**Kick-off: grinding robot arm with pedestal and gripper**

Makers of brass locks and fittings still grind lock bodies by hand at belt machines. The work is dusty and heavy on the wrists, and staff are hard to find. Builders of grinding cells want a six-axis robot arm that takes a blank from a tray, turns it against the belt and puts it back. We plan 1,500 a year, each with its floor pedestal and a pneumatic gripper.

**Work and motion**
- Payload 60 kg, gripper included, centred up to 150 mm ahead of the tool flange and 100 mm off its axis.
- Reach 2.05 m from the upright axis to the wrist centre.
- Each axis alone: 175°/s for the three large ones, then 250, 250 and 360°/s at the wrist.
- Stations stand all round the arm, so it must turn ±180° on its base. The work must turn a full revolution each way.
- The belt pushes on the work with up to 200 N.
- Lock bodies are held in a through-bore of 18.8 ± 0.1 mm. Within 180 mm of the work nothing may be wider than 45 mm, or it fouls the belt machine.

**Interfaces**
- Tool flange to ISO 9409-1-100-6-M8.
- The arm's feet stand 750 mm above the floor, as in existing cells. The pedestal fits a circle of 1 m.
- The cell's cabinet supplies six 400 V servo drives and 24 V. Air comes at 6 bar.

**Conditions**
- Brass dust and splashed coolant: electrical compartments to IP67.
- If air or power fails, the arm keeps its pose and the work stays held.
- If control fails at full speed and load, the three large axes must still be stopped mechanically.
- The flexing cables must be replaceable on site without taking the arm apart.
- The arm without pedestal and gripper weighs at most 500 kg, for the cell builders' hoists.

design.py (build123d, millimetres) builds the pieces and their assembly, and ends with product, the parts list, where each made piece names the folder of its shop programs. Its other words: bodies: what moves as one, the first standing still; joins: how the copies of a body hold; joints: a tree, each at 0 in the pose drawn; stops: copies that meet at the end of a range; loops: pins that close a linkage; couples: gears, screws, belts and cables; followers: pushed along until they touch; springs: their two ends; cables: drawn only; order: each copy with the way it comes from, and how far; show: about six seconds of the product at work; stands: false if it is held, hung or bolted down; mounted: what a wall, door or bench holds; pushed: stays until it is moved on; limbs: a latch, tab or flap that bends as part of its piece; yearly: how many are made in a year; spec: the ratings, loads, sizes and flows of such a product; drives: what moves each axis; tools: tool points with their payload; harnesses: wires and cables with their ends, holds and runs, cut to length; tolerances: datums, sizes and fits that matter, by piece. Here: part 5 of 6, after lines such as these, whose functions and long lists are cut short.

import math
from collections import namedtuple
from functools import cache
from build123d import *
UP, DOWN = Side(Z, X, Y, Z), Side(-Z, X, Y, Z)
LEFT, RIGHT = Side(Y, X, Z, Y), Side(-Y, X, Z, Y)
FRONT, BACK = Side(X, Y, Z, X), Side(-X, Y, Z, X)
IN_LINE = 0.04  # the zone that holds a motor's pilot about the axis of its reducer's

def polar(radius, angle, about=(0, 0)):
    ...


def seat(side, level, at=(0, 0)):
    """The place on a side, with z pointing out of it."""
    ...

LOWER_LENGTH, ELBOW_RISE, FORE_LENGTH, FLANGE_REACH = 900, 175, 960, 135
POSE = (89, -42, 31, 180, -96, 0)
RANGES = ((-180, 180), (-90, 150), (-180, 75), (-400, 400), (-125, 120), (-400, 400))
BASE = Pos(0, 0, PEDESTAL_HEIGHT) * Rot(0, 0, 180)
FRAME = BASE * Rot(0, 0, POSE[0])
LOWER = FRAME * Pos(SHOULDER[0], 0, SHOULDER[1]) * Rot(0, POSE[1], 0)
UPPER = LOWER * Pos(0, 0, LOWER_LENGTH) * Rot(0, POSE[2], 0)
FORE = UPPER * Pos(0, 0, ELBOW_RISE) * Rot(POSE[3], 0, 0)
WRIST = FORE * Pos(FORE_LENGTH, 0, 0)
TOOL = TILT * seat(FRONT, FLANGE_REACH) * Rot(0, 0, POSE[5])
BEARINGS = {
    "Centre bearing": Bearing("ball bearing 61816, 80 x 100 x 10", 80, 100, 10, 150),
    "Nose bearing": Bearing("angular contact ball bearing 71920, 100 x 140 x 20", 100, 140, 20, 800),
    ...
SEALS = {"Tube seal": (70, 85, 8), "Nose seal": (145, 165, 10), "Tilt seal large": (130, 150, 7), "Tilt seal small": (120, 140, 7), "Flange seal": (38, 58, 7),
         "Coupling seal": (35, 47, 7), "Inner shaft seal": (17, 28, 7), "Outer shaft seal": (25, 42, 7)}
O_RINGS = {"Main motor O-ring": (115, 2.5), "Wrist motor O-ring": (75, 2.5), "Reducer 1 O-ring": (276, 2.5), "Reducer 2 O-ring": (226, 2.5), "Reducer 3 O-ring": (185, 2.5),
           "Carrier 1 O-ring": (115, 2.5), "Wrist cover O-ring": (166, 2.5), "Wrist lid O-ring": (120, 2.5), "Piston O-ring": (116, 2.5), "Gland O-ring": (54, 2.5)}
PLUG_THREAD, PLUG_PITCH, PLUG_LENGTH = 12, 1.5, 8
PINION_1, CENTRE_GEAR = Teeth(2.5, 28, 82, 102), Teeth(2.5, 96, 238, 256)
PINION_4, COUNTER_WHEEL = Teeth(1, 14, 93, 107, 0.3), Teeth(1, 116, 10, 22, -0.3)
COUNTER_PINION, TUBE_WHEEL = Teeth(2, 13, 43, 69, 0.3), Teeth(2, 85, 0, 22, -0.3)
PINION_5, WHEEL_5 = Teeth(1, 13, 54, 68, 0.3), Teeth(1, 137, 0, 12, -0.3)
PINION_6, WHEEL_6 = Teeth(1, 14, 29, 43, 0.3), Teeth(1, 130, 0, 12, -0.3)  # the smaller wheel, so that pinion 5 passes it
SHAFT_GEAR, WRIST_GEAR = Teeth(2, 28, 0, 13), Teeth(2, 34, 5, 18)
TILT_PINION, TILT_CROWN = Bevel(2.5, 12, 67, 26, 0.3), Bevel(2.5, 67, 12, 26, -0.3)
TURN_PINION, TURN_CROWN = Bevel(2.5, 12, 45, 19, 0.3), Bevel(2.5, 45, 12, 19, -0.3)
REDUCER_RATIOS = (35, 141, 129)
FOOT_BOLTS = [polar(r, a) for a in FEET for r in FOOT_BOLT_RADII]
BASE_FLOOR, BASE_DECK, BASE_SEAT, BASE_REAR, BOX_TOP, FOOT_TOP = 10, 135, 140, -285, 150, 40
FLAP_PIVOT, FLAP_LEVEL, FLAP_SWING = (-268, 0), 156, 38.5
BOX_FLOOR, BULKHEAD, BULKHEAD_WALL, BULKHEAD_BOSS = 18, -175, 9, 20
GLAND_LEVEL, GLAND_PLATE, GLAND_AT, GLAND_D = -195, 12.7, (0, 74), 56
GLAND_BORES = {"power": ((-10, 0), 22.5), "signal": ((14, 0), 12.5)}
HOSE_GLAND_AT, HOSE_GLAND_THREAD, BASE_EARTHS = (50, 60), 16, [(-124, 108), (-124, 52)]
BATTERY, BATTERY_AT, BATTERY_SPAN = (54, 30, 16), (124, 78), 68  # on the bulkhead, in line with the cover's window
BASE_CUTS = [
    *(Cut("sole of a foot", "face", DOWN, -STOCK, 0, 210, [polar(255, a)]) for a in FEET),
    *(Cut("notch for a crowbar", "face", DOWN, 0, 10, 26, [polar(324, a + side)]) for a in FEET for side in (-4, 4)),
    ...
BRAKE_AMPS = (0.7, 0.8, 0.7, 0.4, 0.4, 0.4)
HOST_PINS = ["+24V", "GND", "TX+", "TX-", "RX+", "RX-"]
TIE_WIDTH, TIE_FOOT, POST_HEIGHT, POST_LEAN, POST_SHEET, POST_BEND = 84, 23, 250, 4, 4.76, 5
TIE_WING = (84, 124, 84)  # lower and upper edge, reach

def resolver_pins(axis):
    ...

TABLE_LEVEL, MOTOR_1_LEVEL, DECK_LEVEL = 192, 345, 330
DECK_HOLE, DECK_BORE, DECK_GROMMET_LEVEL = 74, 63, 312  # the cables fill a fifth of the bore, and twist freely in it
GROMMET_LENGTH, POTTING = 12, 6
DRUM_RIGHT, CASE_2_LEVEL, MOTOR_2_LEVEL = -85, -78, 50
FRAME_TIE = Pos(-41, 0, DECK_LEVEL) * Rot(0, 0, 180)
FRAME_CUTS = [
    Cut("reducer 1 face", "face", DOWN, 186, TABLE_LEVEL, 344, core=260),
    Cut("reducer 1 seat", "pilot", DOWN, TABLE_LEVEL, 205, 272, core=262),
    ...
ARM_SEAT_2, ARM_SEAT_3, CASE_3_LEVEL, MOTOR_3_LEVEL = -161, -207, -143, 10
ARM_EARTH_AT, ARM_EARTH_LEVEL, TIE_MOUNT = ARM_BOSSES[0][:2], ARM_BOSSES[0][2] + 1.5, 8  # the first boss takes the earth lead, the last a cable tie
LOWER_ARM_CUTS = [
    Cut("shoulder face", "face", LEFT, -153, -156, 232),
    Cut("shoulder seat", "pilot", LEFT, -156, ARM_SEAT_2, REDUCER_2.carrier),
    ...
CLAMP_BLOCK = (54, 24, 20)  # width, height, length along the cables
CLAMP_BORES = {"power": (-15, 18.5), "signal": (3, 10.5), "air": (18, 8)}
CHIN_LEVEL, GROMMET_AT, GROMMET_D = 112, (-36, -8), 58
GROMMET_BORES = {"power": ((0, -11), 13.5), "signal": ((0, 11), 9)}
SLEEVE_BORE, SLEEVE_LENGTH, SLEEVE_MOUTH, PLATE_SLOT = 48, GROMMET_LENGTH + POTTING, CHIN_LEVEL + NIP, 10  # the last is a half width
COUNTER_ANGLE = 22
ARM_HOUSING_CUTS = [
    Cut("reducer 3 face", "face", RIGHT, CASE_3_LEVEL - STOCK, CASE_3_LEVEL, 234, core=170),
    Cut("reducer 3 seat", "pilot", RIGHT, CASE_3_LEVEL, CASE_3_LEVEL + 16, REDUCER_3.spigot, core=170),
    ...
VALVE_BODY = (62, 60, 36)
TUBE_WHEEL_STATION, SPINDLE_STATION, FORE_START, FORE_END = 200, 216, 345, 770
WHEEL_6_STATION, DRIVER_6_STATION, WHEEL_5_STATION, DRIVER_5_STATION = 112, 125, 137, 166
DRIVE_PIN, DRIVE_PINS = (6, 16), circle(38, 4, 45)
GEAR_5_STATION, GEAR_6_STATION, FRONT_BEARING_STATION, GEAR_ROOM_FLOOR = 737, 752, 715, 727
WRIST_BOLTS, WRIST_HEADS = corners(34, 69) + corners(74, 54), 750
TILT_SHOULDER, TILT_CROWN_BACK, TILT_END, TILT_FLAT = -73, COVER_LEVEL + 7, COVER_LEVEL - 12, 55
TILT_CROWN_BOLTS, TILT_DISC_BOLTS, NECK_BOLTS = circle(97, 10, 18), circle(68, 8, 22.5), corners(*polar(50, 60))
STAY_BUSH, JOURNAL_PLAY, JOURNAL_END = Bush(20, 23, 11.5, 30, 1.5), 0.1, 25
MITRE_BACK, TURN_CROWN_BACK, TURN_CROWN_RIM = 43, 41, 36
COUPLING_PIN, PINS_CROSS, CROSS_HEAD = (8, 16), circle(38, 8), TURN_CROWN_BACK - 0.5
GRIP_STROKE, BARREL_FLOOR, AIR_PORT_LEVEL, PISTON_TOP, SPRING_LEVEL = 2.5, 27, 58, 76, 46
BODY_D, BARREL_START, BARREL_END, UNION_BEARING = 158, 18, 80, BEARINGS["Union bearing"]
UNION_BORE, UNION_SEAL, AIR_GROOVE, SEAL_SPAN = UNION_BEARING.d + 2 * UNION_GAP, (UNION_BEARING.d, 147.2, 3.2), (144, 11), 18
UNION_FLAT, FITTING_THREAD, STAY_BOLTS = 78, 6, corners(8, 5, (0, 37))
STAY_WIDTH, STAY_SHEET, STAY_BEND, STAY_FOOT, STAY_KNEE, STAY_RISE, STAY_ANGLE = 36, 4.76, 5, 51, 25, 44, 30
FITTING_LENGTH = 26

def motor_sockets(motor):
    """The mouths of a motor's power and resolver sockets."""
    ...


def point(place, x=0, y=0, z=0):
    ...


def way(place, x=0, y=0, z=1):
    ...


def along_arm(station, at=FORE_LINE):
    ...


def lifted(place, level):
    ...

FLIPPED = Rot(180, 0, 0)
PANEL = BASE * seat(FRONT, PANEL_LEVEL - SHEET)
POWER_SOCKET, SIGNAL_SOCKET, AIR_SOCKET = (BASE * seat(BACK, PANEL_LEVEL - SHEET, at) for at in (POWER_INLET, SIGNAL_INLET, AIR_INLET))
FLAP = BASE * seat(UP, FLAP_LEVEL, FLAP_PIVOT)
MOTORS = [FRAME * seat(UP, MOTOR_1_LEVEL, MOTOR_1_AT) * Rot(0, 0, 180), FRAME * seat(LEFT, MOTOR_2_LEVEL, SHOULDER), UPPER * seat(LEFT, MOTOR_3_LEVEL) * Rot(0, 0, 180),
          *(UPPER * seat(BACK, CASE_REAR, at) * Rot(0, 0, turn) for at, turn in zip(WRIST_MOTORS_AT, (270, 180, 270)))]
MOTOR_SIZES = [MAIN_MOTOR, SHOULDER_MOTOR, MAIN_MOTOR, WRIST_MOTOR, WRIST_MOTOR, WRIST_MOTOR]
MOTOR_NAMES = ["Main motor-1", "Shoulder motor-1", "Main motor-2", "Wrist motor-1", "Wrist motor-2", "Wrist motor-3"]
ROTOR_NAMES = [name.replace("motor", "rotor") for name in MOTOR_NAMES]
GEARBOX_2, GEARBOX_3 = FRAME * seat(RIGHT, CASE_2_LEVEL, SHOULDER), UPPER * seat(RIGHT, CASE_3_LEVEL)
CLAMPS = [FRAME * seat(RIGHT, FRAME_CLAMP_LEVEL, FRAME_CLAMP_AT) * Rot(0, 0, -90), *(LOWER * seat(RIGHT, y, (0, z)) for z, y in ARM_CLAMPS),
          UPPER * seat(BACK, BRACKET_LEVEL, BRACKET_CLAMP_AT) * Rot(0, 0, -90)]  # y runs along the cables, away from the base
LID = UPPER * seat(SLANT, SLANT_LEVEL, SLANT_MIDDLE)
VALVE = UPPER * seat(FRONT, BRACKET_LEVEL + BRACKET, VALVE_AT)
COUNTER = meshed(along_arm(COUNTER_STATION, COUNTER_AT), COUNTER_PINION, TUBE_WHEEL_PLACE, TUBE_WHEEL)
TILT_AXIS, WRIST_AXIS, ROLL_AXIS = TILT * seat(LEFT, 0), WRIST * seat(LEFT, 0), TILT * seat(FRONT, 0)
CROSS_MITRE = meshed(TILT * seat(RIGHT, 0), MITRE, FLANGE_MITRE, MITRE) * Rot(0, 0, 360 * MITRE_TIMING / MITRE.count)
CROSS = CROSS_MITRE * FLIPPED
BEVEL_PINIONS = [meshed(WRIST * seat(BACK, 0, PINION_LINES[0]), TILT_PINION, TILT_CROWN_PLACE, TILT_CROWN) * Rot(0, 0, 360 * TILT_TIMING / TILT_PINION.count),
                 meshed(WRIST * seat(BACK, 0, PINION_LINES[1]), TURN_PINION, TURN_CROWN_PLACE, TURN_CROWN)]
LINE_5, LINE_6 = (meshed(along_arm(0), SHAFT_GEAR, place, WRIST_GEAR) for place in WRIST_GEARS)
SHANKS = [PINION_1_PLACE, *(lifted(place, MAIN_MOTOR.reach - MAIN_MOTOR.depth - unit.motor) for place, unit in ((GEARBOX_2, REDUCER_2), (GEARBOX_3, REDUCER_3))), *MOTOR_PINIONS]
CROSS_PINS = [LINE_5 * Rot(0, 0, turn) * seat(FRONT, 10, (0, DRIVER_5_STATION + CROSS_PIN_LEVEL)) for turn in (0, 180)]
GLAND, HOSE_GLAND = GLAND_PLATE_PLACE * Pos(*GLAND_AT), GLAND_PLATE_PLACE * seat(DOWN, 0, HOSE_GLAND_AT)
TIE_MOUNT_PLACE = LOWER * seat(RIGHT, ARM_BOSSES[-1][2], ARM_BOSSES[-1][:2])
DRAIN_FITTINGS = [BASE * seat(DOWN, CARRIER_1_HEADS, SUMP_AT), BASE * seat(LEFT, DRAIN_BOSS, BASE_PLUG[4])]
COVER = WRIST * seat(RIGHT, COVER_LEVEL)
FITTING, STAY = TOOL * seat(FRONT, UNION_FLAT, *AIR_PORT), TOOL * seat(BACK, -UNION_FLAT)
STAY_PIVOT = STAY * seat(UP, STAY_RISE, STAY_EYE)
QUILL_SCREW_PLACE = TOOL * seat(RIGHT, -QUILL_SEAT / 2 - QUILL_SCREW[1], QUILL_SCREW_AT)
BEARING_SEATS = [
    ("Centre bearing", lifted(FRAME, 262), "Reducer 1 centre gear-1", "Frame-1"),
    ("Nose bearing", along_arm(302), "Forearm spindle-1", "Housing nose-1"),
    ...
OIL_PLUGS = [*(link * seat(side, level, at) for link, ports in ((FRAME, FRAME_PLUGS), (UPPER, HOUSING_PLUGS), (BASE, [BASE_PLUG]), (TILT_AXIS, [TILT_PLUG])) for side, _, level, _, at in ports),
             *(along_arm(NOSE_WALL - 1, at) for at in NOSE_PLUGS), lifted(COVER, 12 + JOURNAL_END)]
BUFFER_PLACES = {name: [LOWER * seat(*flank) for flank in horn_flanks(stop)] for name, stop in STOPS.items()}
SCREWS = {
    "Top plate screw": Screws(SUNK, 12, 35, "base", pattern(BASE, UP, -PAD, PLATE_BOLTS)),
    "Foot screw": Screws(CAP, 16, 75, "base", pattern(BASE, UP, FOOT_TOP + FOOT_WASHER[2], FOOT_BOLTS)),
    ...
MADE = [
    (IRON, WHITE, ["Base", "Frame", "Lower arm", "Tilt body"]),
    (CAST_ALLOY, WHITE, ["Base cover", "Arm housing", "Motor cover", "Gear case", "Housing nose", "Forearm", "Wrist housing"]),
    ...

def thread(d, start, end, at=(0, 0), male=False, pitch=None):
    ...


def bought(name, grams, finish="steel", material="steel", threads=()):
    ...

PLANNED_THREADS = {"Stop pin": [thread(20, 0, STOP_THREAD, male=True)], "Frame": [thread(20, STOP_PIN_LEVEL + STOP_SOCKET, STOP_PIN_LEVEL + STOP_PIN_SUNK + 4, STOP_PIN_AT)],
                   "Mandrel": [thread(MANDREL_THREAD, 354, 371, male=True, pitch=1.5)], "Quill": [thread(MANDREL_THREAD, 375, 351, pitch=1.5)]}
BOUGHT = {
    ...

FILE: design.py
    "Air inlet nut": bought("lock nut M16x1.5", 7, "nickel", "brass", [thread(16, 0, 5, pitch=1.5)]),
    "Button boot": bought("silicone button cap with plunger, for a 9 mm hole", 1, "black rubber", "silicone"),
    "Valve": bought("3/2 solenoid valve block 24 V 2 W, vented at rest, with pressure regulator, for 8 mm hose", 620, "#3a3430 paint", "aluminium"),
    "Hose fitting": bought("push-in fitting M10x1 for 8 mm hose", 22, "nickel", "brass", [thread(10, 0, -FITTING_THREAD, male=True, pitch=1)]),
    "Union seal": bought("polyurethane rotary seal with NBR energiser, {} x {} x {}".format(*UNION_SEAL), 6, "black rubber", "TPU"),
    "Stay bush": bought("flanged polymer plain bearing {} x {} x {}".format(*STAY_BUSH), 2, "black plastic", "PA6"),
    "Drain fitting": bought("push-in fitting M12x1.5 for 8 mm hose, FKM seals", 28, "nickel", "brass", [thread(PLUG_THREAD, 0, -8, male=True, pitch=PLUG_PITCH)]),
    **{name: bought("radial lip seal FKM {} x {} x {}".format(*size), round(size[1] * size[2] / 22), "black rubber", "rubber FKM") for name, size in SEALS.items()},
    **{name: {"bought": "ORING {}x{}".format(*size)} for name, size in O_RINGS.items()},
    **{f"{name} {which} ring": bought(size.bought, round(size.grams * share)) for name, size in BEARINGS.items() for which, share in (("inner", 0.35), ("outer", 0.65))},
    **{name: {"bought": f"{size.standard} M{size.d}x{size.length}", "finish": "zinc steel"} for name, size in SCREWS.items()},
}


def pilot_limits(cuts, datum, face):
    """Every pilot is H7. The datums are the pilot of that name and the face, at that level, on which its reducer seats."""
    pilots = {cut.name: cut for cut in cuts if cut.kind == "pilot"}
    skin = {name: point(seat(cut.side, (cut.start + cut.end) / 2, cut.at[0]), y=cut.d / 2) for name, cut in pilots.items()}
    first = pilots[datum]
    return {"datums": [point(seat(first.side, face, first.at[0]), first.d / 2 + (4 if face == first.start else -4)), skin[datum]],
            "features": [{"at": at, "size": "H7", **({"position": IN_LINE} if "motor" in name else {})} for name, at in skin.items()]}


TOLERANCES = {"Base": pilot_limits(BASE_CUTS, "reducer seat", BASE_SEAT), "Frame": pilot_limits(FRAME_CUTS, "reducer 2 seat", CASE_2_LEVEL),
              "Lower arm": pilot_limits(LOWER_ARM_CUTS, "shoulder seat", ARM_SEAT_2), "Arm housing": pilot_limits(ARM_HOUSING_CUTS, "reducer 3 seat", CASE_3_LEVEL)}


def copies(name, *numbers):
    return [f"{name}-{k}" for k in numbers or range(1, len(SCREWS[name].places) + 1)]


def singles(*names):
    return [name if name.rpartition("-")[2].isdigit() else f"{name}-1" for name in names]


def bearing(name, number=1):
    return [f"{name} inner ring-{number}", f"{name} outer ring-{number}"]


BEARING_FITS = [pair for k, (name, _, *carriers) in enumerate(BEARING_SEATS) for pair in zip(bearing(name, sum(s[0] == name for s in BEARING_SEATS[: k + 1])), carriers)]
# The joint faces of gear case, nose, tube wheel, spindle, forearm, wrist and flange neck are closed with liquid flange sealant, which is no piece
# The spindle's rear end is ground to length at assembly, for the preload of its bearing pair, and the bevel gears are shimmed; drawn at nominal size
ROTOR_PARTS = [singles(rotor, driven, f"{key} key-{k % 3 + 1}") for k, (rotor, driven, key) in enumerate(zip(
    ROTOR_NAMES, ("Axis 1 pinion", "Reducer 2 input", "Reducer 3 input", "Axis 4 pinion", "Axis 5 pinion", "Axis 6 pinion"), ["Motor"] * 3 + ["Pinion"] * 3))]
BODIES = {
    "base": singles("Base"),
    "stop flap": singles("Stop flap"),
    "frame": singles("Frame", "Reducer 1 case", "Reducer 1 O-ring", "Reducer 2 case", "Reducer 2 O-ring", "Stop pin", "Tube seal", "Tie post", "Deck grommet", "Cable strap", "Clamp insert",
                     *MOTOR_NAMES[:2], *copies("Main motor O-ring", 1, 2), *copies("Oil plug", 1, 2, 3, 4, 5), "Breather"),
    "lower arm": singles("Lower arm", "Reducer 2 carrier", "Reducer 3 carrier", "Damper", "Tie mount", *copies("Buffer", 1, 2), *copies("Elbow buffer", 1, 2), *copies("Cable strap", 2, 3), *copies("Clamp insert", 2, 3)),
    "upper arm": singles("Arm housing", "Reducer 3 case", "Reducer 3 O-ring", "Cover gasket", "Motor cover", "Grommet", "Gear case", "Bearing bridge", "Housing nose", "Nose seal", "Valve bracket",
                         "Valve", "Cable strap-4", "Clamp insert-4", "Main motor O-ring-3", *MOTOR_NAMES[2:], *copies("Wrist motor O-ring", 1, 2, 3), *copies("Dowel", 1, 2, 3, 4, 8, 9),
                         *copies("Oil plug", 6, 7, 10, 11), "Elbow potting", "Gland sleeve", "Gland O-ring", "Elbow plate"),
    "forearm": singles("Forearm", "Forearm spindle", "Tube wheel", "Wrist housing", "Bearing retainer", "Wrist cover", "Wrist cover O-ring", "Wrist lid", "Wrist cap", "Tilt seal large", "Tilt seal small", "Oil plug-12",
                       "Wrist lid O-ring", "Coupling seal", "Outer shaft seal", "Shaft retainer", *copies("Dowel", 6, 7), *copies("Cup spacer", 1, 2)),
    "tilt": singles("Tilt body", "Tilt crown", "Clamp disc", "Flange neck", "Flange seal", "Oil plug-9"),
    "flange": singles("Tool flange", "Flange mitre gear", "Cone spacer", "Lock nut", "Dowel-5", "Gripper adapter", "Gripper barrel", "Return spring", "Cylinder cap",
                      "Quill holder", "Quill", "Quill screw", "Mandrel"),
    "air sleeve": singles("Air sleeve", "Hose fitting", "Sleeve stay", "Stay bush", *copies("Union seal", 1, 2)),
    "piston": singles("Piston", "Piston O-ring", "Draw rod", "Draw cone"),
    "centre gear": singles("Reducer 1 centre gear"),
    **{f"rotor {k}": list(parts) for k, parts in enumerate(ROTOR_PARTS, 1)},
    "countershaft": singles("Countershaft", "Counter wheel", "Counter key"),
    "wheel 5": singles("Axis 5 wheel"),
    "wheel 6": singles("Axis 6 wheel"),
    "outer shaft": singles("Outer shaft", "Outer coupling", "Outer shaft gear", "Tube key", "Inner shaft seal", *copies("Driving pin", 1, 2, 3, 4), *copies("Cross pin", 1, 2)),
    "inner shaft": singles("Inner shaft", "Inner coupling", "Inner shaft gear", "Coupling key", "Small key", *copies("Driving pin", 5, 6, 7, 8)),
    "tilt pinion": singles("Tilt pinion", "Pinion spacer", "Wrist gear", "Wrist key-1", "End cap-3"),
    "turn pinion": singles("Turn pinion", "Pinion spacer-2", "Wrist gear-2", "Wrist key-2", "End cap-4"),
    "turn crown": singles("Turn crown", "Crown spindle", "End cap"),
    "cross shaft": singles("Cross shaft", "Mitre gear", "End cap-2", *copies("Coupling pin", *range(1, 9))),
}
for members_of, members in BODIES.items():
    members += [ring_name for ring_name, carrier in BEARING_FITS if carrier in members] + [c for name, size in SCREWS.items() if size.body == members_of for c in copies(name)]

# Inner rings are 0.01 tight. Outer rings are drawn line to line with their seats: they are transition fits, kept by shoulders, covers and the other bearing of the pair
SLIDING_RINGS = singles("Centre bearing outer ring", "Pinion bearing outer ring", *copies("Union bearing outer ring", 1, 2))  # they come on their shafts into H7 seats; their load stands still
# Each pinion and reducer input is keyed to its motor on the bench. It comes from liquid nitrogen into a shaft end at 80 C, and so slides in with 0.02 of play;
# the shanks of 22 end 0.03 tight, those of 12 end 0.01 tight. The motor then slides into mesh.
PRESSED = [
    *(fit for fit in BEARING_FITS if fit[0] not in SLIDING_RINGS), *(parts[:2] for parts in ROTOR_PARTS), ("Cable tube", "Base"), ("Tube seal", "Frame"), ("Nose seal", "Housing nose"), ("Grommet", "Gland sleeve"),
    ("Deck grommet", "Frame"), ("Tilt seal large", "Wrist housing"), ("Tilt seal small", "Wrist housing"), ("Wrist cap", "Wrist housing"), ("Flange seal", "Flange neck"), ("Counter wheel", "Countershaft"),
    ("Outer coupling", "Outer shaft"), ("Outer shaft gear", "Outer shaft"), ("Inner coupling", "Inner shaft"), ("Inner shaft gear", "Inner shaft"), ("Wrist gear-1", "Tilt pinion"),
    ("Wrist gear-2", "Turn pinion"), ("Turn crown", "Crown spindle"), ("Mitre gear-1", "Cross shaft"), ("Flange mitre gear", "Tool flange"), ("Quill", "Quill holder"), ("Base grommet", "Gland plate"),
    ("Stay bush", "Sleeve stay"),
    ("Coupling seal", "Tube wheel"), ("Inner shaft seal", "Outer coupling"), ("Outer shaft seal", "Forearm"), *((f"Guide pin-{k}", "Top plate") for k in (1, 2)), *((f"Cross pin-{k}", "Outer coupling") for k in (1, 2)),
    *zip(copies("Dowel", *range(1, 10)), ["Arm housing"] * 2 + ["Gear case"] * 2 + ["Tool flange"] + ["Wrist housing"] * 2 + ["Gear case"] * 2),
    *zip(copies("Driving pin", *range(1, 9)), ["Outer coupling"] * 4 + ["Inner coupling"] * 4), *((name, "Cross shaft") for name in copies("Coupling pin", *range(1, 9))),
    *((name, "Connector plate") for name in ["Earth post", *copies("Standoff", *range(1, 9))]),  # self-clinching; their collars are left off
]


def hinge(name, on, place, moves=None, **more):
    return {"name": name, "type": "hinge", "on": on, "moves": moves or name, "at": point(place), "axis": way(place), **more}


def others_held(index):
    """The wrist's gear trains are coupled: while one of its axes runs, the other drives hold theirs."""
    return {f"axis {k + 1}": 0 for k in range(6) if k != index}


LINKS = ["base", "frame", "lower arm", "upper arm", "forearm", "tilt", "flange"]
AXES = [lifted(BASE, TABLE_LEVEL), LOWER * seat(LEFT, -120), UPPER * seat(LEFT, -180), along_arm(312), lifted(WRIST_AXIS, TILT_END + 8), lifted(ROLL_AXIS, 90)]
JOINTS = [
    *(hinge(f"axis {k + 1}", LINKS[k], AXES[k], LINKS[k + 1], range=[end - POSE[k] for end in RANGES[k]], **({"after": others_held(k)} if k > 2 else {})) for k in range(6)),
    {"name": "grip", "type": "slide", "on": "flange", "moves": "piston", "at": point(TOOL, z=67), "axis": way(TOOL, z=-1), "range": [0, GRIP_STROKE], "holds_by": "load"},
    hinge("air sleeve", "forearm", lifted(STAY_PIVOT, STAY_SHEET / 2)),
    hinge("stop flap", "base", lifted(FLAP, 10), range=[-FLAP_SWING, FLAP_SWING]),
    hinge("centre gear", "frame", lifted(FRAME, 267)),
    *(hinge(f"rotor {k + 1}", "frame" if k < 2 else "upper arm", lifted(place, 10)) for k, place in enumerate(MOTORS)),
    hinge("countershaft", "upper arm", lifted(COUNTER, 5)),
    hinge("wheel 5", "upper arm", along_arm(159)),
    hinge("wheel 6", "upper arm", along_arm(102)),
    hinge("outer shaft", "forearm", along_arm(FRONT_BEARING_STATION + 6)),
    hinge("inner shaft", "forearm", along_arm(FORE_END + 5)),
    hinge("tilt pinion", "forearm", lifted(BEVEL_PINIONS[0], 98)),
    hinge("turn pinion", "forearm", lifted(BEVEL_PINIONS[1], 98)),
    hinge("turn crown", "forearm", lifted(WRIST_AXIS, 82)),
    hinge("cross shaft", "tilt", lifted(WRIST_AXIS, -63)),
]


def geared(follows, drive, ratio, follower, driver, **more):
    return {"follows": follows, "drive": drive, "ratio": ratio, "between": singles(follower, driver), **more}


def ratio(wheel, pinion):
    return wheel.count / pinion.count


COUPLES = [
    geared("centre gear", "axis 1", REDUCER_RATIOS[0], "Reducer 1 centre gear", "Reducer 1 case", unit=True),
    geared("rotor 1", "centre gear", -ratio(CENTRE_GEAR, PINION_1), "Axis 1 pinion", "Reducer 1 centre gear"),
    geared("rotor 2", "axis 2", REDUCER_RATIOS[1], "Reducer 2 input", "Reducer 2 carrier", unit=True),
    geared("rotor 3", "axis 3", -REDUCER_RATIOS[2], "Reducer 3 input", "Reducer 3 carrier", unit=True),
    geared("countershaft", "axis 4", -ratio(TUBE_WHEEL, COUNTER_PINION), "Countershaft", "Tube wheel"),
    geared("rotor 4", "countershaft", ratio(COUNTER_WHEEL, PINION_4), "Axis 4 pinion", "Counter wheel"),
    geared("tilt pinion", "axis 5", ratio(TILT_CROWN, TILT_PINION), "Tilt pinion", "Tilt crown"),
    geared("outer shaft", "tilt pinion", ratio(WRIST_GEAR, SHAFT_GEAR), "Outer shaft gear", "Wrist gear-1"),
    geared("rotor 5", "wheel 5", ratio(WHEEL_5, PINION_5), "Axis 5 pinion", "Axis 5 wheel"),
    geared("cross shaft", "axis 6", 1, "Mitre gear", "Flange mitre gear"),
    geared("turn pinion", "turn crown", ratio(TURN_CROWN, TURN_PINION), "Turn pinion", "Turn crown"),
    geared("inner shaft", "turn pinion", ratio(WRIST_GEAR, SHAFT_GEAR), "Inner shaft gear", "Wrist gear-2"),
    geared("rotor 6", "wheel 6", ratio(WHEEL_6, PINION_6), "Axis 6 pinion", "Axis 6 wheel"),
]
# Dowelled couplings carry the drives across axes 4 and 5: motor 5 turns with axis 4 too, and motor 6 with both.
COUPLINGS = [("outer shaft", "wheel 5", LINE_5 * seat(UP, DRIVER_5_STATION - 4, DRIVE_PINS[0])), ("inner shaft", "wheel 6", LINE_6 * seat(UP, DRIVER_6_STATION - 4, DRIVE_PINS[0])),
             ("cross shaft", "turn crown", CROSS * seat(UP, TURN_CROWN_BACK + 4, PINS_CROSS[0]))]
UNION = ("air sleeve", "flange", lifted(TOOL, BARREL_START + UNION_BEARING.width / 2))  # the barrel turns in the sleeve, and swings it about axis 5

# Ratios from motor to axis: 120, 141, 129, 54, 71, 42. Rated torque is motor x ratio x 0.85, or what the gearing bears without end if that is less (axes 3 and 6);
# peak is what the gearing bears for a moment, and the controller holds the current to it.
TORQUES = [(1630, 4000), (3590, 8000), (1600, 4000), (205, 500), (270, 500), (130, 210)]


def put(names, place=None, travel=60, direction=(0, 0, 1)):
    step = {"put": [name if name[0] == "@" or name.rpartition("-")[2].isdigit() else f"{name}-1" for name in ([names] if isinstance(names, str) else names)]}
    return {**step, "from": way(place, *direction), "travel": travel} if place is not None else step


def drive(name, *numbers):
    size = SCREWS[name]
    return put(copies(name, *numbers), size.places[numbers[0] - 1 if numbers else 0], size.length + 20)


def lead(name, *moves):
    """A copy that comes in round corners: each move is a place, a direction there and a length, from its seat outward."""
    return {**put(name), "path": [[length * c for c in way(place, *direction)] for place, direction, length in moves]}


def group(name, *steps):
    return {"group": name, "steps": list(steps)}


AHEAD, ASTERN, FROM_LEFT, ABOVE, BELOW = (1, 0, 0), (-1, 0, 0), (0, 1, 0), (0, 0, 1), (0, 0, -1)


def motor_group(k, *steps):
    """steps: what goes onto the pinion before its key."""
    (rotor, driven, key), place = ROTOR_PARTS[k - 1], SHANKS[k - 1]
    o_ring = f"Main motor O-ring-{k}" if k < 4 else f"Wrist motor O-ring-{k - 3}"
    pinion = group(f"pinion {k}", put(driven), *steps, put(key, place, 20, AHEAD))
    return [group(f"motor {k}", put([MOTOR_NAMES[k - 1], rotor]), put(o_ring, place), pinion, put(f"@pinion {k}", place)), put(f"@motor {k}", MOTORS[k - 1], 200)]


def pinion_group(k, name):
    place = BEVEL_PINIONS[k - 1]
    return [group(name, put(name), put(bearing("Bevel bearing", 2 * k - 1), place, 150), put(f"Pinion spacer-{k}", place, 140), put(f"Cup spacer-{k}", place, 140), put(bearing("Bevel bearing", 2 * k), place)),
            put(f"@{name}", place, 170)]


def clamp_steps(k, name, *numbers):
    return [put(f"Clamp insert-{k}", CLAMPS[k - 1], 30), put(f"Cable strap-{k}", CLAMPS[k - 1], 30), drive(name, *numbers)]


def plug_steps(*numbers):
    return [put(f"Oil plug-{k}", OIL_PLUGS[k - 1], 90) for k in numbers]


# The centre gear takes its bearing on the bench, lying on its own end face; the outer ring then slides into the frame.
FRAME_STEPS = [
    put("Frame"), put("Tube seal", FRAME, 120, BELOW),
    group("reducer 1", put(["Reducer 1 case", "Reducer 1 carrier"]), group("centre gear", put("Reducer 1 centre gear"), put(bearing("Centre bearing"), FRAME, 30)), put("@centre gear", FRAME),
          put("Reducer 1 O-ring", FRAME, 100)), put("@reducer 1", FRAME, 120, BELOW), drive("Case 1 screw"),
    put("Stop pin", FRAME, 80, BELOW), put("Deck grommet", FRAME, 400), *motor_group(1), drive("Frame motor screw", 1, 2, 3, 4),
    group("reducer 2", put(["Reducer 2 case", "Reducer 2 carrier"]), put("Reducer 2 O-ring", GEARBOX_2, 140, BELOW)), put("@reducer 2", GEARBOX_2, 200), drive("Case 2 screw"),
    *motor_group(2), drive("Frame motor screw", 5, 6, 7, 8), put("Tie post-1", FRAME, 300), drive("Frame tie screw"), *plug_steps(1, 2, 3, 4, 5), put("Breather", FRAME),
]
PANEL_STEPS = [
    put("Connector plate"), put(["Earth post", *copies("Standoff", *range(1, 9))], PANEL, 30, BELOW), put(copies("Button boot", *range(1, 7)), PANEL, 30, BELOW), put("Power socket", POWER_SOCKET), drive("Socket screw"),
    put(copies("Socket nut", 1, 2, 3, 4), PANEL),
    put(["Signal socket", "Air inlet"], SIGNAL_SOCKET), put(["Signal socket nut", "Air inlet nut"], PANEL), put(["Brake board", "Measuring board"], PANEL), drive("Board screw"), drive("Earth screw", 3),
]
# The countershaft takes its wheel and both bearings on the bench. It goes in meshed with the tube wheel, which lies between its wheel and its front bearing.
COUNTERSHAFT_STEPS = [
    put("Countershaft"), put("Counter key", COUNTER, 20, AHEAD), put("Counter wheel", UPPER, 60, ASTERN), put(bearing("Pinion bearing"), UPPER, 30, AHEAD), put(bearing("Pilot bearing"), UPPER, 30, ASTERN),
]
NOSE_STEPS = [
    put("Housing nose"), put(bearing("Nose bearing"), UPPER, 60, AHEAD), put("Nose seal", UPPER, 30, AHEAD), put(bearing("Spindle bearing"), UPPER, 100, ASTERN),
    group("forearm", put("Forearm"), put("Forearm spindle", UPPER, 30, ASTERN), drive("Spindle screw")), put("@forearm", UPPER, 150, AHEAD),
    group("axis 4 gears", put("Tube wheel"), put("Coupling seal", UPPER, 20, ASTERN), group("countershaft", *COUNTERSHAFT_STEPS), put("@countershaft", UPPER, 80, (0, *polar(1, COUNTER_ANGLE)))),
    put("@axis 4 gears", UPPER, 100, ASTERN), drive("Tube wheel screw"),
]
BRIDGE_STEPS = [
    put("Bearing bridge"), put(bearing("Hub bearing"), UPPER, 30, AHEAD), put("Axis 5 wheel", UPPER, 30, ASTERN),
    group("outer shaft", put("Outer coupling"), put("Outer shaft", UPPER, 50, AHEAD), *(put(f"Cross pin-{k}", place, 30) for k, place in enumerate(CROSS_PINS, 1)),
          put("Inner shaft seal", UPPER, 20, ASTERN), put(copies("Driving pin", 1, 2, 3, 4), UPPER, 20, ASTERN)),
    put("@outer shaft", UPPER, 30, AHEAD),
]
# Every press is made in the open. The nose closes on two dowels and one sliding outer ring, and no teeth meet until motor 4 follows.
GEAR_CASE_STEPS = [
    put("Gear case"), put(copies("Dowel", 3, 4, 8, 9), UPPER, 40, AHEAD),
    group("inner shaft", put("Inner shaft"), put("Coupling key", LINE_6, 20, AHEAD), put("Inner coupling", UPPER, 40, ASTERN), put(copies("Driving pin", 5, 6, 7, 8), UPPER, 20, ASTERN),
          put("Axis 6 wheel", UPPER, 20, ASTERN), put(bearing("Stub bearing"), UPPER, 30, ASTERN)),
    put("@inner shaft", UPPER, 90, AHEAD), *motor_group(6), drive("Wrist motor screw", 9, 10, 11, 12), group("bridge", *BRIDGE_STEPS), put("@bridge", UPPER, 660, AHEAD), drive("Bridge screw"),
    *motor_group(5), drive("Wrist motor screw", 5, 6, 7, 8), put(bearing("Tip bearing"), UPPER, 30, AHEAD),
    group("nose", *NOSE_STEPS), put("@nose", UPPER, 650, AHEAD), drive("Nose screw"), *motor_group(4, put(bearing("Steady bearing"), UPPER, 100, ASTERN)), drive("Wrist motor screw", 1, 2, 3, 4),
    put("Outer shaft seal", UPPER, 90, AHEAD), put(bearing("Shaft bearing"), UPPER, 80, AHEAD), put("Shaft retainer", UPPER, 70, AHEAD), drive("Shaft retainer screw"),
    lead("Tube key", (LINE_5, AHEAD, 3), (UPPER, AHEAD, 60)), put("Outer shaft gear", UPPER, 70, AHEAD), lead("Small key", (LINE_6, AHEAD, 8), (UPPER, AHEAD, 40)), put("Inner shaft gear", UPPER, 40, AHEAD),
    put(bearing("Pilot bearing", 2), UPPER, 30, AHEAD), *plug_steps(10, 11),
]
TILT_STEPS = [
    put("Tilt body"), put(bearing("Cross bearing", 3), CROSS, 140), put(bearing("Cross bearing", 2), CROSS, 120), put("Mitre gear", CROSS, 100), put("Flange mitre gear", CROSS, 100),
    group("cross shaft", put("Cross shaft"), put(copies("Coupling pin", *range(1, 9)), CROSS, 20), group("turn crown", put("Crown spindle"), put("Turn crown", CROSS, 70)), put("@turn crown", CROSS, 20)),
    put("@cross shaft", CROSS, 160), put("End cap-2", CROSS_MITRE), drive("Cross end screw"),
]
NECK_STEPS = [
    put("Flange neck"), put(bearing("Flange bearing", 2), TOOL), put("Flange seal", TOOL), put("Tool flange", TOOL, 100), put("Cone spacer", TOOL, 70, BELOW),
    put(bearing("Flange bearing"), TOOL, 60, BELOW), put("Lock nut", TOOL, 40, BELOW),
]
WRIST_STEPS = [
    put("Wrist housing"), put(copies("Dowel", 6, 7), WRIST, 30, ASTERN), *pinion_group(2, "Turn pinion"), put("Tilt seal small", COVER, 170), group("tilt", *TILT_STEPS), put("@tilt", COVER, 210),
    put(bearing("Cross bearing"), CROSS), put("End cap-1", CROSS), drive("Crown end screw"), put("Wrist cap", CROSS),
    put("Tilt seal large", COVER, 90), *pinion_group(1, "Tilt pinion"),
    put("Bearing retainer", WRIST, 60, ASTERN), drive("Retainer screw"), *(put(f"Wrist key-{k + 1}", place, 20, AHEAD) for k, place in enumerate(BEVEL_PINIONS)), put(copies("Wrist gear", 1, 2), WRIST, 60, ASTERN),
    put(copies("End cap", 3, 4), WRIST, 30, ASTERN), drive("Tilt pinion end screw"), drive("Turn pinion end screw"),
    put("Tilt crown", COVER), drive("Crown screw"), group("wrist cover", put("Wrist cover"), {**put("Wrist cover O-ring"), "in_place": "opened"}), put("@wrist cover", COVER), drive("Wrist cover screw"),
    put(bearing("Tilt bearing"), COVER), put("Clamp disc", COVER), drive("Clamp disc screw"), put("Wrist lid O-ring", COVER), put("Wrist lid", COVER), drive("Wrist lid screw"), *plug_steps(9, 12),
    group("neck", *NECK_STEPS), put("@neck", TOOL, 110),
    *(lead(name, (ROLL_AXIS, ABOVE, 26), (ROLL_AXIS, (0, v, 0), 28), (ROLL_AXIS, ABOVE, 120)) for name, (_, v) in zip(copies("Neck screw"), NECK_BOLTS)), drive("Flange end screw"),
]
UPPER_ARM_STEPS = [
    put("Arm housing"), put(copies("Dowel", 1, 2), UPPER, 30, AHEAD), group("gear case", *GEAR_CASE_STEPS), put("@gear case", UPPER, 220, AHEAD), drive("Gear case screw"),
    group("reducer 3", put(["Reducer 3 case", "Reducer 3 carrier"]), put("Reducer 3 O-ring", GEARBOX_3, 160, BELOW)), put("@reducer 3", GEARBOX_3, 200), drive("Case 3 screw"),
    *motor_group(3), drive("Elbow motor screw"), *plug_steps(6, 7),
]
# Each bearing is pressed on from its own end of the barrel, so neither passes over the seals' tracks. The seals are folded into their grooves, and greased.
UNION_STEPS = [
    put("Gripper barrel"), put(bearing("Union bearing"), TOOL, 20, BELOW), group("air sleeve", put("Air sleeve"), {**put(copies("Union seal", 1, 2)), "in_place": "opened"}), put("@air sleeve", TOOL, 70),
    put(bearing("Union bearing", 2), TOOL, 20),
]
GRIPPER_STEPS = [
    put("Dowel-5", TOOL), put("Gripper adapter", TOOL), drive("Tool screw"), group("union", *UNION_STEPS), put("@union", TOOL), put("Hose fitting", FITTING),
    group("piston", put("Piston"), {**put("Piston O-ring"), "in_place": "opened"}, put("Draw rod", TOOL)), put("@piston", TOOL), put("Return spring", TOOL, 400),
    group("quill", put("Cylinder cap"), put("Quill holder", TOOL), drive("Holder screw"), put("Quill", TOOL), put("Quill screw", QUILL_SCREW_PLACE), put("Mandrel", TOOL)), put("@quill", TOOL, 360), drive("Tie screw"), put("Draw cone", TOOL),
    group("stay", put("Sleeve stay"), put("Stay bush", STAY, 20, BELOW)), put("@stay", STAY, 30), drive("Stay screw"),
]
LOWER_ARM_STEPS = [
    put("Lower arm"), *(put(f"{name}-{k}", place, 30) for name, places in BUFFER_PLACES.items() for k, place in enumerate(places, 1)), *(drive("Buffer screw", k) for k in range(1, 5)),
    put("Damper", LOWER, 30, AHEAD), drive("Damper screw"), put("Tie mount", TIE_MOUNT_PLACE, 30),
]
# Both glands are built round the harness on its bench, and come and go with it.
GLAND_STEPS = [
    group("base gland", put("Gland plate"), put("Base grommet", GLAND, 30), {**put("Base potting"), "in_place": "poured"}, put("Hose gland", HOSE_GLAND, 30), put("Gland gasket", GLAND, 30)),
    put("@base gland", BASE, 140, ASTERN), drive("Gland plate screw"),
    group("elbow gland", put("Gland sleeve"), put("Grommet", UPPER, 30, ASTERN), {**put("Elbow potting"), "in_place": "poured"}, {**put("Gland O-ring"), "in_place": "opened"}),
    put("@elbow gland", UPPER, 160, AHEAD), put("Elbow plate", UPPER, 160, AHEAD), drive("Elbow plate screw"),
]
# The robot is built on an open stand. Its harness is laid and tied with axis 1 at its gauge holes, in the middle of the travel, and led into the cable tube by hand from below.
ROBOT_STEPS = [
    put("Base"), put("Cable tube", BASE, 120), put("Carrier 1 O-ring", BASE, 220), put("Stop flap", BASE, 80), put("Flap screw", BASE, 90), group("frame", *FRAME_STEPS), put("@frame", BASE, 220), drive("Carrier 1 screw"),
    put("Drain fitting-1", BASE, 140, BELOW), lead("Drain fitting-2", (BASE, FROM_LEFT, 110), (BASE, BELOW, 70)), *plug_steps(8), put("Battery", BASE, 140, ASTERN), drive("Battery screw"),
    group("lower arm", *LOWER_ARM_STEPS), put("@lower arm", GEARBOX_2, 80), drive("Carrier 2 screw"), group("upper arm", *UPPER_ARM_STEPS), put("@upper arm", UPPER, 80, FROM_LEFT), drive("Carrier 3 screw"),
    group("wrist", *WRIST_STEPS), put("@wrist", UPPER, 70, AHEAD), *(lead(name, (FORE, ASTERN, 40), (FORE, (0, 0, v), 120)) for name, (_, v) in zip(copies("Wrist screw"), WRIST_BOLTS)),
    *GLAND_STEPS, drive("Earth screw", 1, 2), drive("Arm earth screw"),
    put("Base gasket", BASE, 30, ASTERN), put("Base cover", BASE, 60, ASTERN), put(copies("Contact washer", 1, 2, 3, 4), BASE, 20, ASTERN), drive("Base cover screw"), put("Plate gasket", BASE, 30, ASTERN),
    *clamp_steps(1, "Frame clamp screw"), *clamp_steps(2, "Arm clamp screw", 1, 2), *clamp_steps(3, "Arm clamp screw", 3, 4),
    group("valve", put("Valve bracket"), put("Valve", VALVE), drive("Valve screw"), *clamp_steps(4, "Bracket clamp screw")), put("@valve", UPPER, 120, AHEAD), drive("Bracket screw"),
    group("connector plate", *PANEL_STEPS), put("@connector plate", BASE, 60, ASTERN), drive("Connector plate screw"), put("Cover gasket", LID, 100), put("Motor cover", LID, 100), drive("Motor cover screw"),
    put("Bottom plate", BASE, 90, BELOW), drive("Bottom plate screw"),
]
ORDER = [
    put("Floor ring"), put("Pedestal shell", BASE), put("Head ring", BASE), put("Top plate", BASE), drive("Top plate screw"), put(copies("Guide pin", 1, 2), BASE), put(copies("Foot pad", 1, 2, 3), BASE),
    group("robot", *ROBOT_STEPS), put("@robot", BASE, 100), *(lead(f"Foot {name}-{k}", (BASE, ABOVE, 80), (BASE, (*at, 0), 220)) for name in ("washer", "screw") for k, at in enumerate(FOOT_BOLTS, 1)),
    *GRIPPER_STEPS,
]


def move(*angles, grip=0, seconds=1):
    return {"move": {**{f"axis {k + 1}": angle for k, angle in enumerate(angles)}, "grip": grip}, "seconds": seconds}


# ================================================================ Wiring
# Drives, contactors and stop circuit are in the controller's cabinet. A stop opens two monitored contactors in series, which cut the drives
# and the brakes' feed itself. The coils hang between that feed and earthed 0 V, each behind its fuse, so a chafed wire closes its brake.
# Rail                    From                       To
# 3 x 400 V PWM and PE    drives 1-6, power socket   motors 1 and 3 (10.5 A), 2 (20 A), 4-6 (2.8 A), by the power harness
# 24 V, 3.4 A, RELEASE    contactors, power socket   brake board J1; through a diode and a fuse each to brakes 1-6 from J2, by the power harness
# 24 V, 1 A, SERVICE      key switch, power socket   brake board J1, for its six release buttons; dead unless the key is held, with the drives off
# 24 V, 0.1 A, switched   power socket, 0.2 A fuse   gripper valve, which lets go while it is on, by the power harness
# PE                      power socket               earth post of the connector plate, on to the base, and from there to the lower arm; each motor's frame by its own core
# PTC loop                power socket               the six motors' thermistors in series, by the power harness
# 24 V, 0.1 A, RS-422     signal socket              measuring board J1; J3-J8 excite and read resolvers 1-6 and earth their screens, by the signal harness
# 3.6 V, 0.1 mA           battery                    measuring board J2, which goes on counting turns by short pulses to the resolvers
# Air, 6 bar              air inlet                  valve, then by the coiled hose to the gripper's rotary union
# In axis 1 the harness lies free along the axis for 450, from its bend inside the base to the tie post: 400 degrees a metre each way, where the resolver cables bear 430
# and the single cores 700. There, in a closed sleeve, the motor cables are stripped to their cores; from the tie post on each has its own sheath.
# The harness unplugs at the motors and is replaced as a whole.
def end(copy, by, place, **more):
    return {"on": copy, "by": by, "at": point(place), "out": way(place), "row": way(place, *AHEAD), **more}


def hold(place, at, along, **by):
    return {**by, "at": point(place, *at), "along": way(place, *along)}


def via(place, *points):
    return [point(place, *at) for at in points]


def grid(place, columns, rows, pitch):
    return {str(k + 1): point(place, pitch * (k % columns - (columns - 1) / 2), pitch * (k // columns - (rows - 1) / 2)) for k in range(columns * rows)}


LANES = {"power": (-8, -10), "signal": (-12, 13), "air": (16, 2)}  # in the cable tube
POST_LANES = {"power": (13, 76), "signal": (-13, 50), "air": (-37, 22)}  # across the tie post, on the way up and down
POST, SLEEVE = FRAME * FRAME_TIE * Rot(0, -POST_LEAN, 0), "white sleeve"
FREE_LENGTHS = {  # of each run, by the end or hold that it leads to
    "power": {"socket": 230, "brake supply": 200, "brakes": 200, "plate earth": 220, "earth": 200, "bond": 205, "gland": 50, "frame tie": 698, "sheaths": 20, "motor 1": 280, "motor 2": 435,
              "wing": 335, "clamp 1": 265, "clamp 2": 575, "arm earth": 140, "arm tie": 435, "clamp 3": 107, "clamp 4": 655, "motor 3": 385, "valve": 265, "grommet": 180, "motor fork": 250, "motor 4": 185, "motor 5": 180, "motor 6": 190},
    "signal": {**{f"input {k}": length for k, length in enumerate((200, 200, 200, 205, 210, 210), 1)}, "gland": 50, "frame tie": 690, "motor 1": 280, "motor 2": 385,
               "wing": 285, "clamp 1": 315, "clamp 2": 585, "clamp 3": 545, "clamp 4": 650, "motor 3": 350, "grommet": 180, "motor fork": 240, "motor 4": 180, "motor 5": 190, "motor 6": 205},
    "air": {"gland": 215, "frame tie": 735, "wing": 310, "clamp 1": 360, "clamp 2": 610, "clamp 3": 545, "clamp 4": 640, "valve": 570},
    "leads": {"board": 110, "battery": 340, "drain": 185},
}


def run(line, start, *points_and_end, **words):
    route = [start, FREE_LENGTHS[line][points_and_end[-1]], *points_and_end]
    return {"via": route, **words} if words else route


def through_deck(line):
    return via(FRAME, *((*LANES[line], DECK_GROMMET_LEVEL + rise) for rise in (-15, 25)))


def trunk_holds(line, radius):
    (up, down), (across, d) = POST_LANES[line], CLAMP_BORES[line]
    return {"frame tie": hold(POST, (-radius, up, POST_HEIGHT - 16), ABOVE, tie="Tie post-1"), "wing": hold(POST, (POST_SHEET + d / 2, down, TIE_WING[1] - 20), BELOW, tie="Tie post-1"),
            **{f"clamp {k}": hold(place, (across, 0, CLAMP_BLOCK[1] / 2), FROM_LEFT, by=f"Clamp insert-{k}") for k, place in enumerate(CLAMPS, 1)}}


def branch_holds(line):
    rise = GROMMET_BORES[line][0][1]
    return {
        "gland": hold(GLAND, (*GLAND_BORES[line][0], POTTING + GROMMET_LENGTH / 2), ABOVE, by="Base grommet-1"),
        "grommet": hold(UPPER, (SLEEVE_MOUTH - POTTING - GROMMET_LENGTH / 2, GROMMET_AT[0], GROMMET_AT[1] + rise), ASTERN, by="Grommet-1"),
        "base fork": hold(BASE, (-247, GLAND_BORES[line][0][0], GLAND_AT[1]), AHEAD),
        "motor fork": hold(UPPER, (-55, -30 + 1.5 * rise, 128), ASTERN),
    }


def down_the_frame(line):
    a, _ = CLAMP_BORES[line]
    return via(FRAME, (-62 - a / 3, -85 + 1.4 * a, 356 - a / 2), (-80 - a / 2, -160 + a / 3, 322), (-62 - a / 2, -188, 266 - a))


def round_axis_2(line):
    a, _ = CLAMP_BORES[line]
    return via(FRAME, (75 + a / 2, -205, 275 - a), (140 + a, -262, 370), (150 + a, -296, 480))


def into_the_slot(line):
    a, _ = CLAMP_BORES[line]
    return via(LOWER, (a, -292, 275), (a, -256, 350), (a, -262, 410), (a, -325, 470), (a, -350, 550), (a, -334, 650))


def over_the_elbow(line):
    a, _ = CLAMP_BORES[line]
    return via(LOWER, (a, -327, 790), (a, -332, 870), (a + 15, -330, 945)) + via(UPPER, (25, -316, 105), (100, -296, 108), (165, -262, 82), (208, -215, 42 + a / 2), (226, -160, 8 + a))


def trunk_runs(line, top, inside=None, outside=None):
    """From the tie post down the frame, round axis 2, along the lower arm, and over the elbow. The motor cables have a chafing guard at the slot, and a tie above it."""
    a, _ = CLAMP_BORES[line]
    along = [run(line, "clamp 2", *into_the_slot(line), "clamp 3", cover=outside)]
    if line == "power":
        along = [run(line, "clamp 2", *via(LOWER, (a / 2, -286, 280), (a / 2, -268, 370), (a / 2, -290, 460), (a, -326, 550)), "arm tie", cover="spiral"), run(line, "arm tie", "clamp 3", cover="spiral")]
    return [run(line, top, *via(POST, (0, sum(POST_LANES[line]) / 2, POST_HEIGHT + 45)), "wing", cover=inside), run(line, "wing", *down_the_frame(line), "clamp 1", cover=inside),
            run(line, "clamp 1", *round_axis_2(line), "clamp 2", cover=outside), *along, run(line, "clamp 3", *over_the_elbow(line), "clamp 4", cover=outside)]


def branch_runs(line, top):
    """top: where the branches part at the tie post."""
    lane, rise, out = LANES[line][1], GROMMET_BORES[line][0][1], 45 * (line == "power")
    return [
        run(line, "base fork", "gland", cover=SLEEVE),
        run(line, "gland", *via(BASE, (-70, lane, 62)), *via(FRAME, (-8, 0.8 * lane, 170)), *through_deck(line), "frame tie", cover=SLEEVE),
        run(line, top, *via(FRAME, (0, 40, 615 + out / 3), (40, 78, 560 + out * 0.7)), "motor 1", cover=SLEEVE),
        run(line, top, *via(FRAME, (-20, 65, 630), (-30, 160, 610), (-15, 240 + out, 580)), "motor 2", cover=SLEEVE),
        run(line, "clamp 4", *via(UPPER, (212, 30, -30), (175 + out / 2, 125 + out, -70)), "motor 3", cover=SLEEVE),
        run(line, "clamp 4", *via(UPPER, (185, -30, rise - 8)), "grommet", cover=SLEEVE),
        run(line, "grommet", *via(UPPER, (58, -36 + rise / 2, 8 + rise / 2), (30, -36 + rise, 65), (0, -34 + rise, 116)), "motor fork", cover=SLEEVE),
        run(line, "motor fork", *via(UPPER, (-105, -15, 132), (-132, 35, 140)), "motor 4"),
        run(line, "motor fork", *via(UPPER, (-110, -40, 130), (-140, -60, 165)), "motor 5"),
        run(line, "motor fork", *via(UPPER, (-110, -15, 150), (-130, 5, 210)), "motor 6"),
    ]


def motor_cores(axis, amps):
    """Net, contact of the power socket, pin of the motor, colour and amps."""
    return [[net if net == "PE" else f"{net}{axis}", str(4 * axis - 4 + pin), str(pin), colour, amps * (net != "PE")] for pin, (net, colour) in enumerate(MOTOR_CORES.items(), 1)]


def motor_ends(socket, large, small):
    return {f"motor {k + 1}": end(MOTOR_NAMES[k], small if k > 2 else large, MOTORS[k] * motor_sockets(MOTOR_SIZES[k])[socket], keyed="numbered sleeves") for k in range(6)}


POWER_TERMINALS, SIGNAL_TERMINALS = lifted(POWER_SOCKET, -16) * FLIPPED, lifted(SIGNAL_SOCKET, -14) * FLIPPED
MOTOR_WIRES = [(2.5, "flex", 10.5), (4, "silicone flex", 20), (2.5, "flex", 10.5), *[(0.5, "flex", 2.8)] * 3]  # mm2, kind, amps
MOTOR_CORES = {"U": "brown", "PE": "green-yellow", "V": "black", "W": "grey"}
PTC_LOOP = ["socket.28", *(f"motor {k}.{pin}" for k in range(1, 7) for pin in (7, 8)), "socket.29"]
VALVE_INLET, VALVE_OUTLET, VALVE_PLUG = (VALVE * seat(side, level, (across, VALVE_BODY[2] / 2)) for side, level, across in ((RIGHT, -50, 0), (LEFT, 50, 0), (RIGHT, -34, 59)))
POWER_WIRES = [  # net, from, to, size, colour, amps
    *([net, f"socket.{contact}", f"sheaths.{contact}", f"{size} mm2 {kind}", colour, load] for k, (size, kind, amps) in enumerate(MOTOR_WIRES, 1) for net, contact, _, colour, load in motor_cores(k, amps)),
    *([net, f"brakes.{contact}", f"motor {k}.{pin}", "AWG22 PTFE flex", colour, amps]
      for k, amps in enumerate(BRAKE_AMPS, 1) for net, contact, pin, colour in ((f"BRAKE{k}", k + 6, 5, "red"), ("GND", k, 6, "blue"))),
    *([net, f"socket.{contact}", f"brake supply.{pin}", "AWG20", colour, amps] for net, contact, pin, colour, amps in (("RELEASE", 25, 1, "red", 3.4), ("GND", 26, 3, "black", 3.4), ("SERVICE", 27, 4, "yellow", 1))),
    *([f"PTC{k}", *PTC_LOOP[2 * k : 2 * k + 2], "AWG24 PTFE flex", "white", 0.01] for k in range(7)),
    ["GRIP", "socket.30", "valve.1", "AWG24 PTFE flex", "brown", 0.1], ["GRIP_RETURN", "socket.31", "valve.3", "AWG24 PTFE flex", "blue", 0.1],
    *(["PE", *pair, "4 mm2 flex", "green-yellow", 0] for pair in (("socket.32", "plate earth.1"), ("plate earth.1", "earth.1"), ("bond.1", "arm earth.1"))),
]


def earth_ring(name, number, out):
    place = SCREWS[name].places[number - 1]
    return {"on": f"{name}-{number}", "by": "ring M5", "at": point(place), "out": out, "row": way(place)}


HARNESSES = [
    {"name": "Power", "after": "Wrist screw-8",
     "ends": {"socket": end("Power socket-1", "spring", POWER_TERMINALS, pins=grid(POWER_TERMINALS, 4, 8, 7)), "brake supply": {"board": "Brake board-1", "ref": "J1"},
              "brakes": {"board": "Brake board-1", "ref": "J2"}, "valve": end("Valve-1", "M8 3", VALVE_PLUG), **motor_ends(0, "M23 8", "Mini-Fit 2x4"),
              "earth": earth_ring("Earth screw", 1, way(BASE, *BELOW)), "bond": earth_ring("Earth screw", 2, way(BASE, 0, -0.5, 1)), "plate earth": earth_ring("Earth screw", 3, way(BASE, *FROM_LEFT)),
              "arm earth": earth_ring("Arm earth screw", 1, way(LOWER, -1, 0, 1)), "sheaths": hold(POST, (-11.3, POST_LANES["power"][0], POST_HEIGHT + 4), ABOVE, by="strip", body="frame")},
     "holds": {**trunk_holds("power", 11.3), **branch_holds("power"), "arm tie": hold(TIE_MOUNT_PLACE, (0, 0, TIE_MOUNT + 10), FROM_LEFT, tie="Tie mount-1")},
     "runs": [*(run("power", "base fork", name, cover="ties") for name in ("socket", "brake supply", "brakes")), run("power", "base fork", "plate earth"),
              *(run("power", "base fork", *via(BASE, (-232, y + 20, z)), name) for name, (y, z) in zip(("earth", "bond"), BASE_EARTHS[::-1])),
              *branch_runs("power", "sheaths"), run("power", "frame tie", "sheaths", cover=SLEEVE), *trunk_runs("power", "sheaths", SLEEVE, "orange sleeve"),
              run("power", "clamp 2", *via(LOWER, (8, -294, 285)), "arm earth", cover=SLEEVE), run("power", "clamp 4", *via(UPPER, (228, 0, -65), (245, 65, -115)), "valve", cover="sleeve")],
     "wires": [[net, start, finish, f"{size} 600 V {colour}", amps] for net, start, finish, size, colour, amps in POWER_WIRES],
     "cables": [{"kind": f"4x{size} {kind} robot cable 600 V", "from": "sheaths", "to": f"motor {k}",
                 "cores": [[*pins, f"{colour} {size} mm2 {kind}", load] for *pins, colour, load in motor_cores(k, amps)]} for k, (size, kind, amps) in enumerate(MOTOR_WIRES, 1)]},
    {"name": "Signal", "after": "Wrist screw-8",
     "ends": {**{f"input {k}": {"board": "Measuring board-1", "ref": f"J{k + 2}", "keyed": "numbered sleeves"} for k in range(1, 7)}, **motor_ends(1, "M12 8", "Micro-Fit 2x4")},
     "holds": {**trunk_holds("signal", 6.6), **branch_holds("signal")},
     "runs": [*(run("signal", "base fork", f"input {k}") for k in range(1, 7)), *branch_runs("signal", "frame tie"), *trunk_runs("signal", "frame tie", SLEEVE, "sleeve")],
     "cables": [{"kind": "3x2x0.14 screened robot cable with drain wire", "d": 4.2, "from": f"input {k}", "to": f"motor {k}",
                 "cores": [[net, str(pin), str(pin), colour, 0.01] for pin, (net, colour) in enumerate(zip(resolver_pins(k), ("white", "brown", "green", "yellow", "grey", "pink", "black")), 1)]} for k in range(1, 7)]},
    {"name": "Air", "after": "Wrist screw-8",
     "ends": {"inlet": end("Air inlet-1", "fitting", lifted(AIR_SOCKET, -14) * FLIPPED), "valve": end("Valve-1", "fitting", VALVE_INLET)},
     "holds": {"gland": hold(HOSE_GLAND, (0, 0, 7), BELOW, by="Hose gland-1"), **trunk_holds("air", 4)},
     "runs": [run("air", "inlet", "gland"), run("air", "gland", *via(BASE, (-40, 20, 60)), *via(FRAME, (16, 4, 170)), *through_deck("air"), *via(FRAME, (0, 26, 450)), "frame tie"), *trunk_runs("air", "frame tie"),
              run("air", "clamp 4", *via(UPPER, (226, 40, 20), (238, 140, -30), (260, 120, -135), (265, 45, -145)), "valve")],
     "cables": [{"kind": "black PU air hose", "colour": "black", "d": 8, "from": "inlet", "to": "valve"}]},
    {"name": "Oil drain", "after": "Drain fitting-2",
     "ends": {name: end(f"Drain fitting-{k}", "fitting", lifted(place, FITTING_LENGTH)) for k, (name, place) in enumerate(zip(("sump", "drain"), DRAIN_FITTINGS), 1)},
     "runs": [run("leads", "sump", "drain")],
     "cables": [{"kind": "oil-proof PU hose 8x6", "colour": "black", "d": 8, "from": "sump", "to": "drain"}]},
    {"name": "Controller lead", "after": "Board screw-1",
     "ends": {"socket": end("Signal socket-1", "solder", SIGNAL_TERMINALS, pins=grid(SIGNAL_TERMINALS, 3, 2, 4)), "board": {"board": "Measuring board-1", "ref": "J1"}},
     "runs": [run("leads", "socket", *via(BASE, (-335, 100, 80)), "board", cover="twisted")],
     "wires": [[net, f"socket.{pin}", f"board.{pin}", f"AWG24 {colour}", 0.1] for pin, (net, colour) in enumerate(zip(HOST_PINS, ("red", "black", "green", "yellow", "white", "brown")), 1)]},
    {"name": "Battery lead", "after": "Wrist screw-8",
     "ends": {"battery": end("Battery-1", "lead", BASE * seat(BACK, BULKHEAD - BATTERY[2], BATTERY_AT)), "board": {"board": "Measuring board-1", "ref": "J2"}},
     "runs": [run("leads", "board", *via(BASE, (-310, 40, 42), (-275, 105, 70)), "battery", cover="twisted")],
     "wires": [["VBAT", "battery.1", "board.1", "AWG24 red", 0.01], ["GND", "battery.2", "board.2", "AWG24 black", 0.01]]},
]

# The coiled hose ends on the air sleeve, so axis 6 does not move it. It is slung once round the forearm and stretches as axes 4 and 5 turn,
COIL_RADIUS, COIL_TURNS = 12, 42
COIL_SPINE = Edge.make_spline([Vector(p) for p in via(lifted(UPPER, ELBOW_RISE), (445, 60, -131), (547, 72, -35), (600, 55, 55), (635, -10, 78), (668, -72, 45), (690, -98, -15), (714, -102, -68), (789, -85, -104))])


def coil_point(quarter):
    share = quarter / (4 * COIL_TURNS)
    middle, along = COIL_SPINE @ share, COIL_SPINE % share
    first = along.cross(middle - Vector(point(FORE, 445 + 344 * share))).normalized()
    spoke = first.rotate(Axis((0, 0, 0), along), 90 * quarter)
    return ["upper arm" if share < 0.35 else "forearm", point(Pos(middle + spoke * COIL_RADIUS)), point(Pos(along.cross(spoke) + along * 0.2))]

COILED_HOSE = {"d": 8, "finish": "black rubber", "through": [["upper arm", point(VALVE_OUTLET), way(VALVE_OUTLET)], ["upper arm", point(UPPER, 310, 28, 68), way(UPPER, *AHEAD)],
                                                             *map(coil_point, range(4 * COIL_TURNS + 1)), ["air sleeve", point(FITTING, z=FITTING_LENGTH), way(FITTING, *BELOW)]]}

product = {
    "name": "Six-axis grinding robot arm",
    "yearly": 1500,
    "pieces": {**{name: {"folder": name.lower().replace(" ", "_"), "material": material, "finish": finish, **({"threads": PLANNED_THREADS[name]} if name in PLANNED_THREADS else {})}
                  for material, finish, names in MADE for name in names}, **BOUGHT},
    "tolerances": TOLERANCES,
    "bodies": BODIES,
    "joins": [["Pedestal shell-1", "Floor ring-1", "weld"], ["Head ring-1", "Pedestal shell-1", "weld"],  # MAG fillet welds
              ["Draw rod-1", "Piston-1", "glue"], ["Draw rod-1", "Draw cone-1", "glue"], ["Crown end screw-1", "Crown spindle-1", "glue"],  # threadlocker
              ["Base potting-1", "Base grommet-1", "glue"], ["Elbow potting-1", "Grommet-1", "glue"],  # the compound bonds as it sets
              *([*singles(*pair), "press"] for pair in PRESSED), *([name, "Connector plate-1", "snap"] for name in copies("Button boot", *range(1, 7)))],
    "joints": JOINTS,
    "couples": COUPLES,
    "loops": [{"between": [first, second], "at": point(place), "axis": way(place)} for first, second, place in (*COUPLINGS, UNION)],
